**Hand-over after the visit: short-circuit fuse link for drive makers**

The customer builds motor drives, rectifiers and soft starters. When a power semiconductor fails, the short circuit destroys its neighbours before a breaker reacts. They need a cylindrical semiconductor fuse link, size 14 x 51, at 200,000 a year.

- **Rating:** 30 A and 500 V, DC or 50 Hz AC, as their drawings already state. Short circuits reach 150 kA AC and 40 kA DC. Another device deals with small overloads.
- **Protection:** the semiconductors survive 300 A²s in total, at full voltage. They block 1,200 V, and the link's own voltage while clearing must stay below that.
- **Heat:** at most 10 W at 30 A, in cabinets at 40 °C. Drives start and stop all day for years, and the link must not age from it.
- **Fit:** existing 14 x 51 holders to IEC 60269-2. The two end contacts are 14.3 ±0.1 mm across and at most 13.8 mm long, on one axis. Their ends are nominally 51 mm apart; the closest holder stops are 52 mm apart. Sprung clips grip the contacts from the side, and must touch nothing else. Fitters insert links either way round.
- **Handling:** pullers get used roughly. A 250 N pull along the link must not draw off an end contact, even when hot.
- **Not needed:** a blown-fuse indicator, a striker or repair. A used link is thrown away.
- **Cost:** factory cost below €1.50, packed.

We are a mid-sized maker of electrical protection parts. We have moulding, turning, resistance and laser welding, presses, soldering, plating, grinding and filling lines. Outside suppliers cover technical ceramics, laminates, springs, precious and base metal strip, minerals, glass and fasteners.

The designer's answer:

**What a short circuit leaves time for**

1. **Let the metal section set the protection.** A 150 kA fault at 50 Hz rises at √2 x 150,000 x 314 = 67 A/µs. At that rate a link that melts at 58 A²s does so in about 34 µs, at some 2,300 A. No heat escapes in that time, so the metal and its narrowest section alone decide when it melts. I reckon that clearing lets through four times the melting value. The 300 A²s limit then allows 75 A²s to melt.

2. **Total neck section: 0.03 mm² of silver.** With a melting constant of 65,000 A²s/mm⁴, 65,000 x 0.03² = 58.5 A²s, or about 234 A²s cleared. A section of 0.034 mm² would use up the whole limit. A much smaller one adds resistance, and the loss is limited to 10 W.

3. **Five necks in series.** Each arc in packed sand stands up to about 200 V. The supply peaks at 500 x √2 = 707 V, so three arcs can't stop it and four have little in hand. Six would reach the semiconductors' 1,200 V. Five give about 1,000 V.

**Carrying 30 A for years through something so thin**

4. **Two strips, each 2.8 x 0.05 mm.** One strip of 2.8 x 0.1 has the same section but half the surface to give heat to the sand. One of 5.6 x 0.05 on the axis comes within 1.2 mm of an 8 mm bore. Two strips 4 mm apart over their outer faces stay 1.5 mm from the ceramic, which an arc could crack.

5. **Short necks in wide strip.** Each neck is 0.3 mm wide between round-ended notches 1.5 mm long. The full section is 2.8/0.3 = 9 times the neck, so it draws off the neck's heat. The pitch is 7 mm, and the outer necks are 10.6 mm from the folds of the tabs.

6. **A vee between each pair of necks.** The strip runs hotter than the tube and grows about 0.09 mm more: 49 mm x (19 x 125 − 8 x 80) x 10⁻⁶. In a straight strip the necks would be worked by that at every start. Four 90° vees, 1 mm deep, flex instead. They point inward, and leave 2 mm between the strips.

7. **Fine silver, not copper.** Copper strip is cheaper, but its necks oxidise over years of heat and the current that melts them drifts. Both strips together weigh about 0.15 g; their price still has to go into the costing.

**A body that survives the arc**

8. **Steatite tube packed with quartz sand.** The sand cools the arcs and freezes into an insulating glass. A resin-bonded tube can char inside and conduct. Alumina is stronger but dearer, and the cost aim decides for steatite.

9. **Outside 12.7 mm, bore 8 mm.** Each MPa of arc pressure makes 2.3 MPa of hoop stress at this bore. A 10 mm bore would make 4.3. The tube is 0.8 mm below the contacts, so clips can't touch it.

**Joining strip to contact where nobody can reach**

10. **Two caps at each end.** With one closed cap, the strip's end is out of a welder's reach, so it gets trapped under the skirt. A 0.05 mm tab there is thicker than the whole 0.04 mm press fit, and would load the ceramic on one side. I use an open inner cap, to which the strips are welded in plain view, and a closed outer cap over it.

11. **The inner cap's floor is a fixture.** Its window has two straight seats, 4 mm apart and 3.2 mm wide. Each strip lies against a seat, and its tab folds outward over the edge. The tabs give 2 x 2.3 x 2.8 = 13 mm² of lap. A slot of 6 x 2.5 mm crosses the window to let in the sand.

12. **A recess protects the welds.** It is 0.4 mm deep and holds a 0.05 mm tab and a 0.3 mm mica disc, with 0.05 mm of play. The outer cap stops on the ring round it, so neither disc nor weld takes the press force. The mica keeps an arc that burns back off the outer cap.

**Holding on by friction**

13. **Press fits, with no groove or cement.** A groove would notch the ceramic, and cement needs curing; both cost money. The inner cap is 0.04 mm smaller than the tube. The outer cap is 0.08 mm smaller than the fitted inner cap. That stretches it 0.6%, past the 0.25% or so at which hard copper yields, and it still yields with every tolerance at its loosest (0.043 mm, 0.32%).

14. **The grip.** At 300 MPa the outer cap presses with 300 x 0.4/6.75 = 17.8 MPa over 225 mm², or 4.0 kN. At a friction of 0.15 it takes 0.6 kN to pull off. Over 80 K the copper outgrows the tube by 0.07%, which leaves about 70%, or 0.4 kN.

15. **Hard-drawn copper, silver plated.** 70/30 brass could season-crack under this lasting hoop tension. Silver meets silver in the fit that carries the current.

16. **Outer cap 10 mm long.** It covers the inner skirt, which ends 6.9 mm from the link's end, and has a mouth 0.05 mm wider to start the press. Between the caps 30.8 mm of ceramic stays bare.

**Making, at 200,000 links a year**

- **Tube:** extrude, cut and chamfer green, fire, then grind the outside and ends. Firing varies by about 1%, far too much for a press fit. One constant section suits the extruder.
- **Caps:** blank from coil, draw, size, trim, tumble, barrel plate with 3 µm of silver. Both have 0.4 mm walls, with an inside radius of at least two thicknesses where the skirt meets the end. The inner cap's window is pierced after drawing, from outside, so the rounded edge lies under the folds. Turning would waste most of the copper.
- **Strips:** progressive die, then forming of the vees and the first tab. Each slot notches two neighbouring strips.
- **Discs:** cut from mica sheet with a steel-rule die.
- **Sand:** bought washed, graded to 0.2 to 0.4 mm, and dried.

**Assembly**

1. Press an inner cap onto each end of the tube, over a mandrel that lines up the seats.
2. With the tube upright, lower a strip along a guide blade until it hangs by its folded tab. Clamp it in the far seat, fold the second tab, and spot weld both from outside.
3. Turn the tube half a turn and fit the second strip.
4. Lay in a disc and press on the first outer cap. The ring it stops on stands 0.4 mm clear of the tube's end, so set the press to a length, not a force.
5. Stand the link on that cap, pour the sand, vibrate and top up.
6. Brush the face clean, lay in the second disc and press on the second outer cap.
7. Measure resistance, length and mass; print and pack.

**Check against the brief**

- **Contact diameter, 14.3 ±0.1 mm:** met on the barrel, 14.32 mm over the plate; to be tested at the mouth's shoulder. I estimate 14.36 there, and 14.39 with all walls at their thickest, which leaves only 0.01 mm for the tube's grinding tolerance and the plate's spread. Add these up before release, and make the mouth's step smaller if they don't fit.
- **Contact length, 13.8 mm at most:** met, 10 mm.
- **Length, 51 mm nominal and stops at 52:** met, 50.8 mm.
- **Clips touch only the contacts; either way round:** met. The tube is 0.8 mm lower and both ends are alike.
- **Contacts on one axis:** met. Both are pressed over one ground cylinder, and their walls vary by only ±0.008 mm.
- **250 N pull, hot:** to be tested. A new link holds about 0.4 kN by calculation, but copper relaxes with heat and time. Some 60% of that grip must last; the relaxation has to be worked out first, and if it takes more than the other 40%, the caps need a silver-bearing copper.
- **10 W at 30 A:** to be tested. I estimate 5.6 milliohms cold and 9.4 at 200 °C, so 900 x 0.0094 = 8.5 W; I declare 9 W.
- **300 A²s and 1,200 V:** to be tested; estimates 234 A²s and 1,000 V.
- **500 V, 150 kA AC and 40 kA DC:** to be tested, at 200 kA and 50 kA. The arc pressure is still to be worked out; the tube's strength and the caps' hold against it are part of that test.
- **Years of load cycles:** to be tested; the vees are there for it.
- **Cost:** not costed, so €1.50 isn't shown; that takes quotes for the bought parts and times for each line. Drawn caps, steatite, little silver and plain press fits serve it.

I accept one trade-off: the ends are sand-tight, not airtight. Holding the caps by friction alone stays open until the hot pull and the arc pressure are settled.

design.py (build123d, millimetres) builds the pieces and their assembly, and ends with product, the parts list, where each made piece names the folder of its shop programs. Its other words: bodies: what moves as one, the first standing still; joins: how the copies of a body hold; order: each copy with the way it comes from, and how far; stands: false if it is held, hung or bolted down; mounted: what a wall, door or bench holds; set: formed after fitting; in_place: wound, tied or threaded where it sits; yearly: how many are made in a year; spec: the ratings, loads, sizes and flows of such a product; tools: tool points with their payload.

FILE: design.py
from math import radians, tan

from build123d import *


# Outer cap: the contact faces of IEC 60269-2 size 14 x 51, 14.3 +-0.1 across
LENGTH = 50.8
CAP_D = 14.3  # once it is pressed on
CAP_L = 10
CAP_T = 0.4
CAP_R = 1.6
MOUTH_L = 2.7  # the mouth is sized a trace wider, to start over the inner cap
MOUTH_STEP = 0.025  # a side; carried out with the barrel, its shoulder comes to 14.36 over the plate
MOUTH_RAMP = 0.1

# Press fits, on the diameter. The caps are hard-drawn copper, which doesn't season-crack, ironed to +-0.01 in
# the bore and +-0.008 in the wall. They are modelled as they are before they stretch
TUBE_GRIP = 0.04  # inner cap on the ground tube
CAP_GRIP = 0.08  # outer cap on the fitted inner cap, whose growth by TUBE_GRIP is counted in

# Inner cap
INNER_L = 6.5
INNER_T = 0.4
INNER_R = 1.2
RECESS_D = 9.5  # centres the disc; the outer cap bottoms on the ring round it
RECESS_H = 0.4  # deeper than tab and disc together
RECESS_SLOPE = 45
RECESS_R = 0.4
SEAT_W = 3.2  # two straight seats locate the strips, and the tabs are folded over them
SEATS_APART = 4
SEAT_R = 0.2
FILL_SLOT_L = 6  # between the seats, admits the sand
FILL_SLOT_W = 2.5

# Element: two strips in parallel, 0.03 mm2 of neck in all, sized for a pre-arcing I2t of 58 A2s
STRIP_W = 2.8
STRIP_T = 0.05
NECK_W = 0.3
NECKS = 5  # arcs in series, for 500 V
NECK_PITCH = 7
NOTCH_W = 1.5
VEE_H = 1  # a 90 degree vee between the necks takes up the strip's growth when hot
TAB_L = 2.4  # a lap of two weld nuggets
FOLD_R = 0.1

# End disc
DISC_D = 9
DISC_T = 0.3

# Body tube
BORE_D = 8
TUBE_CHAMFER = 0.6

TUBE_D = CAP_D - 2 * (CAP_T + INNER_T)
TUBE_L = LENGTH - 2 * (CAP_T + RECESS_H + INNER_T)
INNER_D = TUBE_D - TUBE_GRIP + 2 * INNER_T
OUTER_D = CAP_D - CAP_GRIP
SPAN = TUBE_L + 2 * INNER_T  # over the floors of the recesses, between the tabs
STRIP_OFFSET = (SEATS_APART - STRIP_T) / 2
TAB_X = (SPAN + STRIP_T) / 2
VEE_CORNERS = [((vee - NECKS / 2) * NECK_PITCH + x, z)
               for vee in range(1, NECKS) for x, z in ((-VEE_H, 0), (0, -VEE_H), (VEE_H, 0))]
AXIS_Z = OUTER_D / 2 + MOUTH_STEP
MIDDLE = Pos(0, 0, AXIS_Z)
ALONG_X = Rot(0, 90, 0)
STRIP_PLACES = [Rot(turn, 0, 0) * Pos(0, 0, STRIP_OFFSET) for turn in (0, 180)]
ON_BASE = (Align.CENTER, Align.CENTER, Align.MIN)


def make_body_tube():
    """Steatite tube along z, ground outside and at the ends."""
    with BuildPart() as tube:
        Cylinder(TUBE_D / 2, TUBE_L)
        chamfer(tube.edges().filter_by(GeomType.CIRCLE), TUBE_CHAMFER)
        Hole(BORE_D / 2)
    return tube.part


def inner_form(length, inset=0):
    """The inner cap's outside as a solid or, inset by one wall, its inside."""
    radius = INNER_D / 2 - inset
    foot = RECESS_D / 2 + inset * tan(radians(RECESS_SLOPE / 2))
    crest = foot + RECESS_H / tan(radians(RECESS_SLOPE))
    corners = [(foot, RECESS_H + inset), (crest, inset), (radius, inset)]
    bends = [RECESS_R + inset, RECESS_R + INNER_T - inset, INNER_R - inset]
    with BuildPart() as form:
        with BuildSketch(Plane.XZ) as half:
            Polygon((0, RECESS_H + inset), *corners, (radius, length), (0, length), align=None)
            for corner, bend in zip(corners, bends):
                fillet(half.vertices().sort_by_distance(corner)[0], bend)
        revolve(axis=Axis.Z)
    return form.part


def window():
    """The opening in the inner cap's floor, with its seats toward +x and -x."""
    with BuildSketch() as opening:
        RectangleRounded(SEATS_APART, SEAT_W, SEAT_R)
        SlotOverall(FILL_SLOT_L, FILL_SLOT_W, rotation=90)
    return opening.sketch


def make_inner_cap():
    """Pierced cup that carries the elements' welds; the ring round its recess is on z = 0."""
    with BuildPart() as cap:
        add(inner_form(INNER_L))
        add(inner_form(INNER_L, INNER_T), mode=Mode.SUBTRACT)
        extrude(window(), amount=INNER_L, mode=Mode.SUBTRACT)
        # the punch enters from outside, and its roll-over lies in the folds
        floor = cap.faces().filter_by(Plane.XY).sort_by_distance((0, 0, RECESS_H))[0]
        fillet(floor.inner_wires()[0].edges(), FOLD_R)
    return cap.part


def outer_form(length, inset=0):
    """The outer cap's outside as a solid or, inset by one wall, its inside."""
    radius = OUTER_D / 2 - inset
    mouth_z = CAP_L - MOUTH_L
    with BuildPart() as form:
        with BuildSketch(Plane.XZ) as half:
            Polygon((0, inset), (radius, inset), (radius, mouth_z - MOUTH_RAMP),
                    (radius + MOUTH_STEP, mouth_z), (radius + MOUTH_STEP, length), (0, length), align=None)
            fillet(half.vertices().group_by(Axis.Y)[0].sort_by(Axis.X)[-1], CAP_R - inset)
        revolve(axis=Axis.Z)
    return form.part


def make_outer_cap():
    """Closed ferrule; its end face is on z = 0."""
    with BuildPart() as cap:
        add(outer_form(CAP_L))
        add(outer_form(CAP_L, CAP_T), mode=Mode.SUBTRACT)
    return cap.part


def notched_strip(corners):
    """Strip along x whose middle plane runs through the corners (x, z), with its necks on z = 0."""
    with BuildPart() as strip:
        with BuildSketch(Plane.XZ):
            with BuildLine():
                FilletPolyline(*corners, radius=FOLD_R + STRIP_T / 2)
            trace(line_width=STRIP_T)
        extrude(amount=STRIP_W / 2, both=True)
        with BuildSketch():
            with GridLocations(NECK_PITCH, STRIP_W, NECKS, 2):
                SlotOverall(STRIP_W - NECK_W, NOTCH_W, rotation=90)
        extrude(amount=STRIP_T, both=True, mode=Mode.SUBTRACT)
    return strip.part


def make_element():
    """Half-hard silver strip, with both tabs folded up."""
    return notched_strip([(-TAB_X, TAB_L), (-TAB_X, 0), *VEE_CORNERS, (TAB_X, 0), (TAB_X, TAB_L)])


def make_end_disc():
    """Mica arc barrier over the window."""
    with BuildPart() as disc:
        Cylinder(DISC_D / 2, DISC_T, align=ON_BASE)
    return disc.part


def make_filler():
    """The room that the packed sand fills, along z: bore and windows, less the strips."""
    with BuildPart() as filler:
        Cylinder(BORE_D / 2, TUBE_L)
        extrude(window(), amount=SPAN / 2, both=True)
        with Locations(*[ALONG_X * place for place in STRIP_PLACES]):
            add(make_element(), mode=Mode.SUBTRACT)
    return filler.part


def at_ends(apart):
    """Two places on the fuse's axis, left then right, each with z toward the middle."""
    return [Location((side * apart / 2, 0, AXIS_Z), (0, -side * 90, 0)) for side in (-1, 1)]


if __name__ == "__main__":
    body_tube, inner_cap, outer_cap = make_body_tube(), make_inner_cap(), make_outer_cap()
    element, filler, end_disc = make_element(), make_filler(), make_end_disc()
    assembly = Compound(children=[
        MIDDLE * ALONG_X * body_tube,  # Body tube-1
        *[place * inner_cap for place in at_ends(LENGTH - 2 * CAP_T)],  # Inner cap
        *[MIDDLE * place * element for place in STRIP_PLACES],  # Element
        MIDDLE * ALONG_X * filler,  # Filler-1
        *[place * end_disc for place in at_ends(SPAN + 2 * (STRIP_T + DISC_T))],  # End disc
        *[place * outer_cap for place in at_ends(LENGTH)],  # Outer cap
    ])

product = {
    "name": "Semiconductor fuse link 14 x 51, 30 A, 500 V, aR",
    "yearly": 200000,
    "pieces": {
        "Body tube": {"folder": "body_tube", "material": "ceramic steatite", "finish": "#9c9880 ceramic"},
        "Inner cap": {"folder": "inner_cap", "material": "copper ETP", "finish": "silver"},
        "Element": {"folder": "element", "material": "fine silver", "finish": "silver", "set": True},
        "Filler": {"folder": "filler", "material": "quartz sand", "finish": "#e2d6b4 sand"},
        "End disc": {"folder": "end_disc", "material": "mica sheet", "finish": "#b8a888 mica"},
        "Outer cap": {"folder": "outer_cap", "material": "copper ETP", "finish": "silver"},
    },
    "bodies": {"fuse": ["Body tube-1"]},
    "joins": [
        # the inner caps stretch over the ground outside of the tube; a mandrel through both windows lines up the seats
        *[["Body tube-1", f"Inner cap-{end}", "press"] for end in (1, 2)],
        # a spot weld on each tab, made from one side, with the return electrode on the inner cap's skirt
        *[[f"Element-{strip}", f"Inner cap-{end}", "weld"] for strip in (1, 2) for end in (1, 2)],
        # this fit carries the current, silver on silver, and shuts the sand in
        *[[f"Inner cap-{end}", f"Outer cap-{end}", "press"] for end in (1, 2)],
    ],
    "order": [
        {"put": ["Body tube-1"]},
        {"put": ["Inner cap-1"], "from": [-1, 0, 0], "travel": CAP_L},
        {"put": ["Inner cap-2"], "from": [1, 0, 0], "travel": CAP_L},
        # with the tube upright, each strip is lowered along a guide blade until it hangs by its folded tab;
        # the blade clamps it in the far seat while the second tab is folded, so that no pull reaches the necks
        {"put": ["Element-1"], "from": [-1, 0, 0], "travel": LENGTH + CAP_L},
        {"put": ["Element-2"], "from": [-1, 0, 0], "travel": LENGTH + CAP_L},
        {"put": ["End disc-1"], "from": [-1, 0, 0], "travel": CAP_L},
        {"put": ["Outer cap-1"], "from": [-1, 0, 0], "travel": 2 * CAP_L},
        {"put": ["Filler-1"], "in_place": "poured"},  # dry and vibrated, with the fuse stood on its shut end
        {"put": ["End disc-2"], "from": [1, 0, 0], "travel": CAP_L},
        {"put": ["Outer cap-2"], "from": [1, 0, 0], "travel": 2 * CAP_L},
    ],
    "stands": False,
    "mounted": ["Outer cap-1", "Outer cap-2"],  # in the clips of a 14 x 51 holder
    "spec": {
        "mates": [["Outer cap-1", "fuse 14x51"], ["Outer cap-2", "fuse 14x51"]],
        "swap": {"pull": [0, 0, 1], "grip": "Body tube-1", "live": False, "tools": False},
        "size": [LENGTH, CAP_D, CAP_D], "grams": 20.4,
        "volts": 500, "amps": 30, "hz": 50, "ka": 200, "watts_lost": 9,  # 200 kA AC, 50 kA DC
    },
}
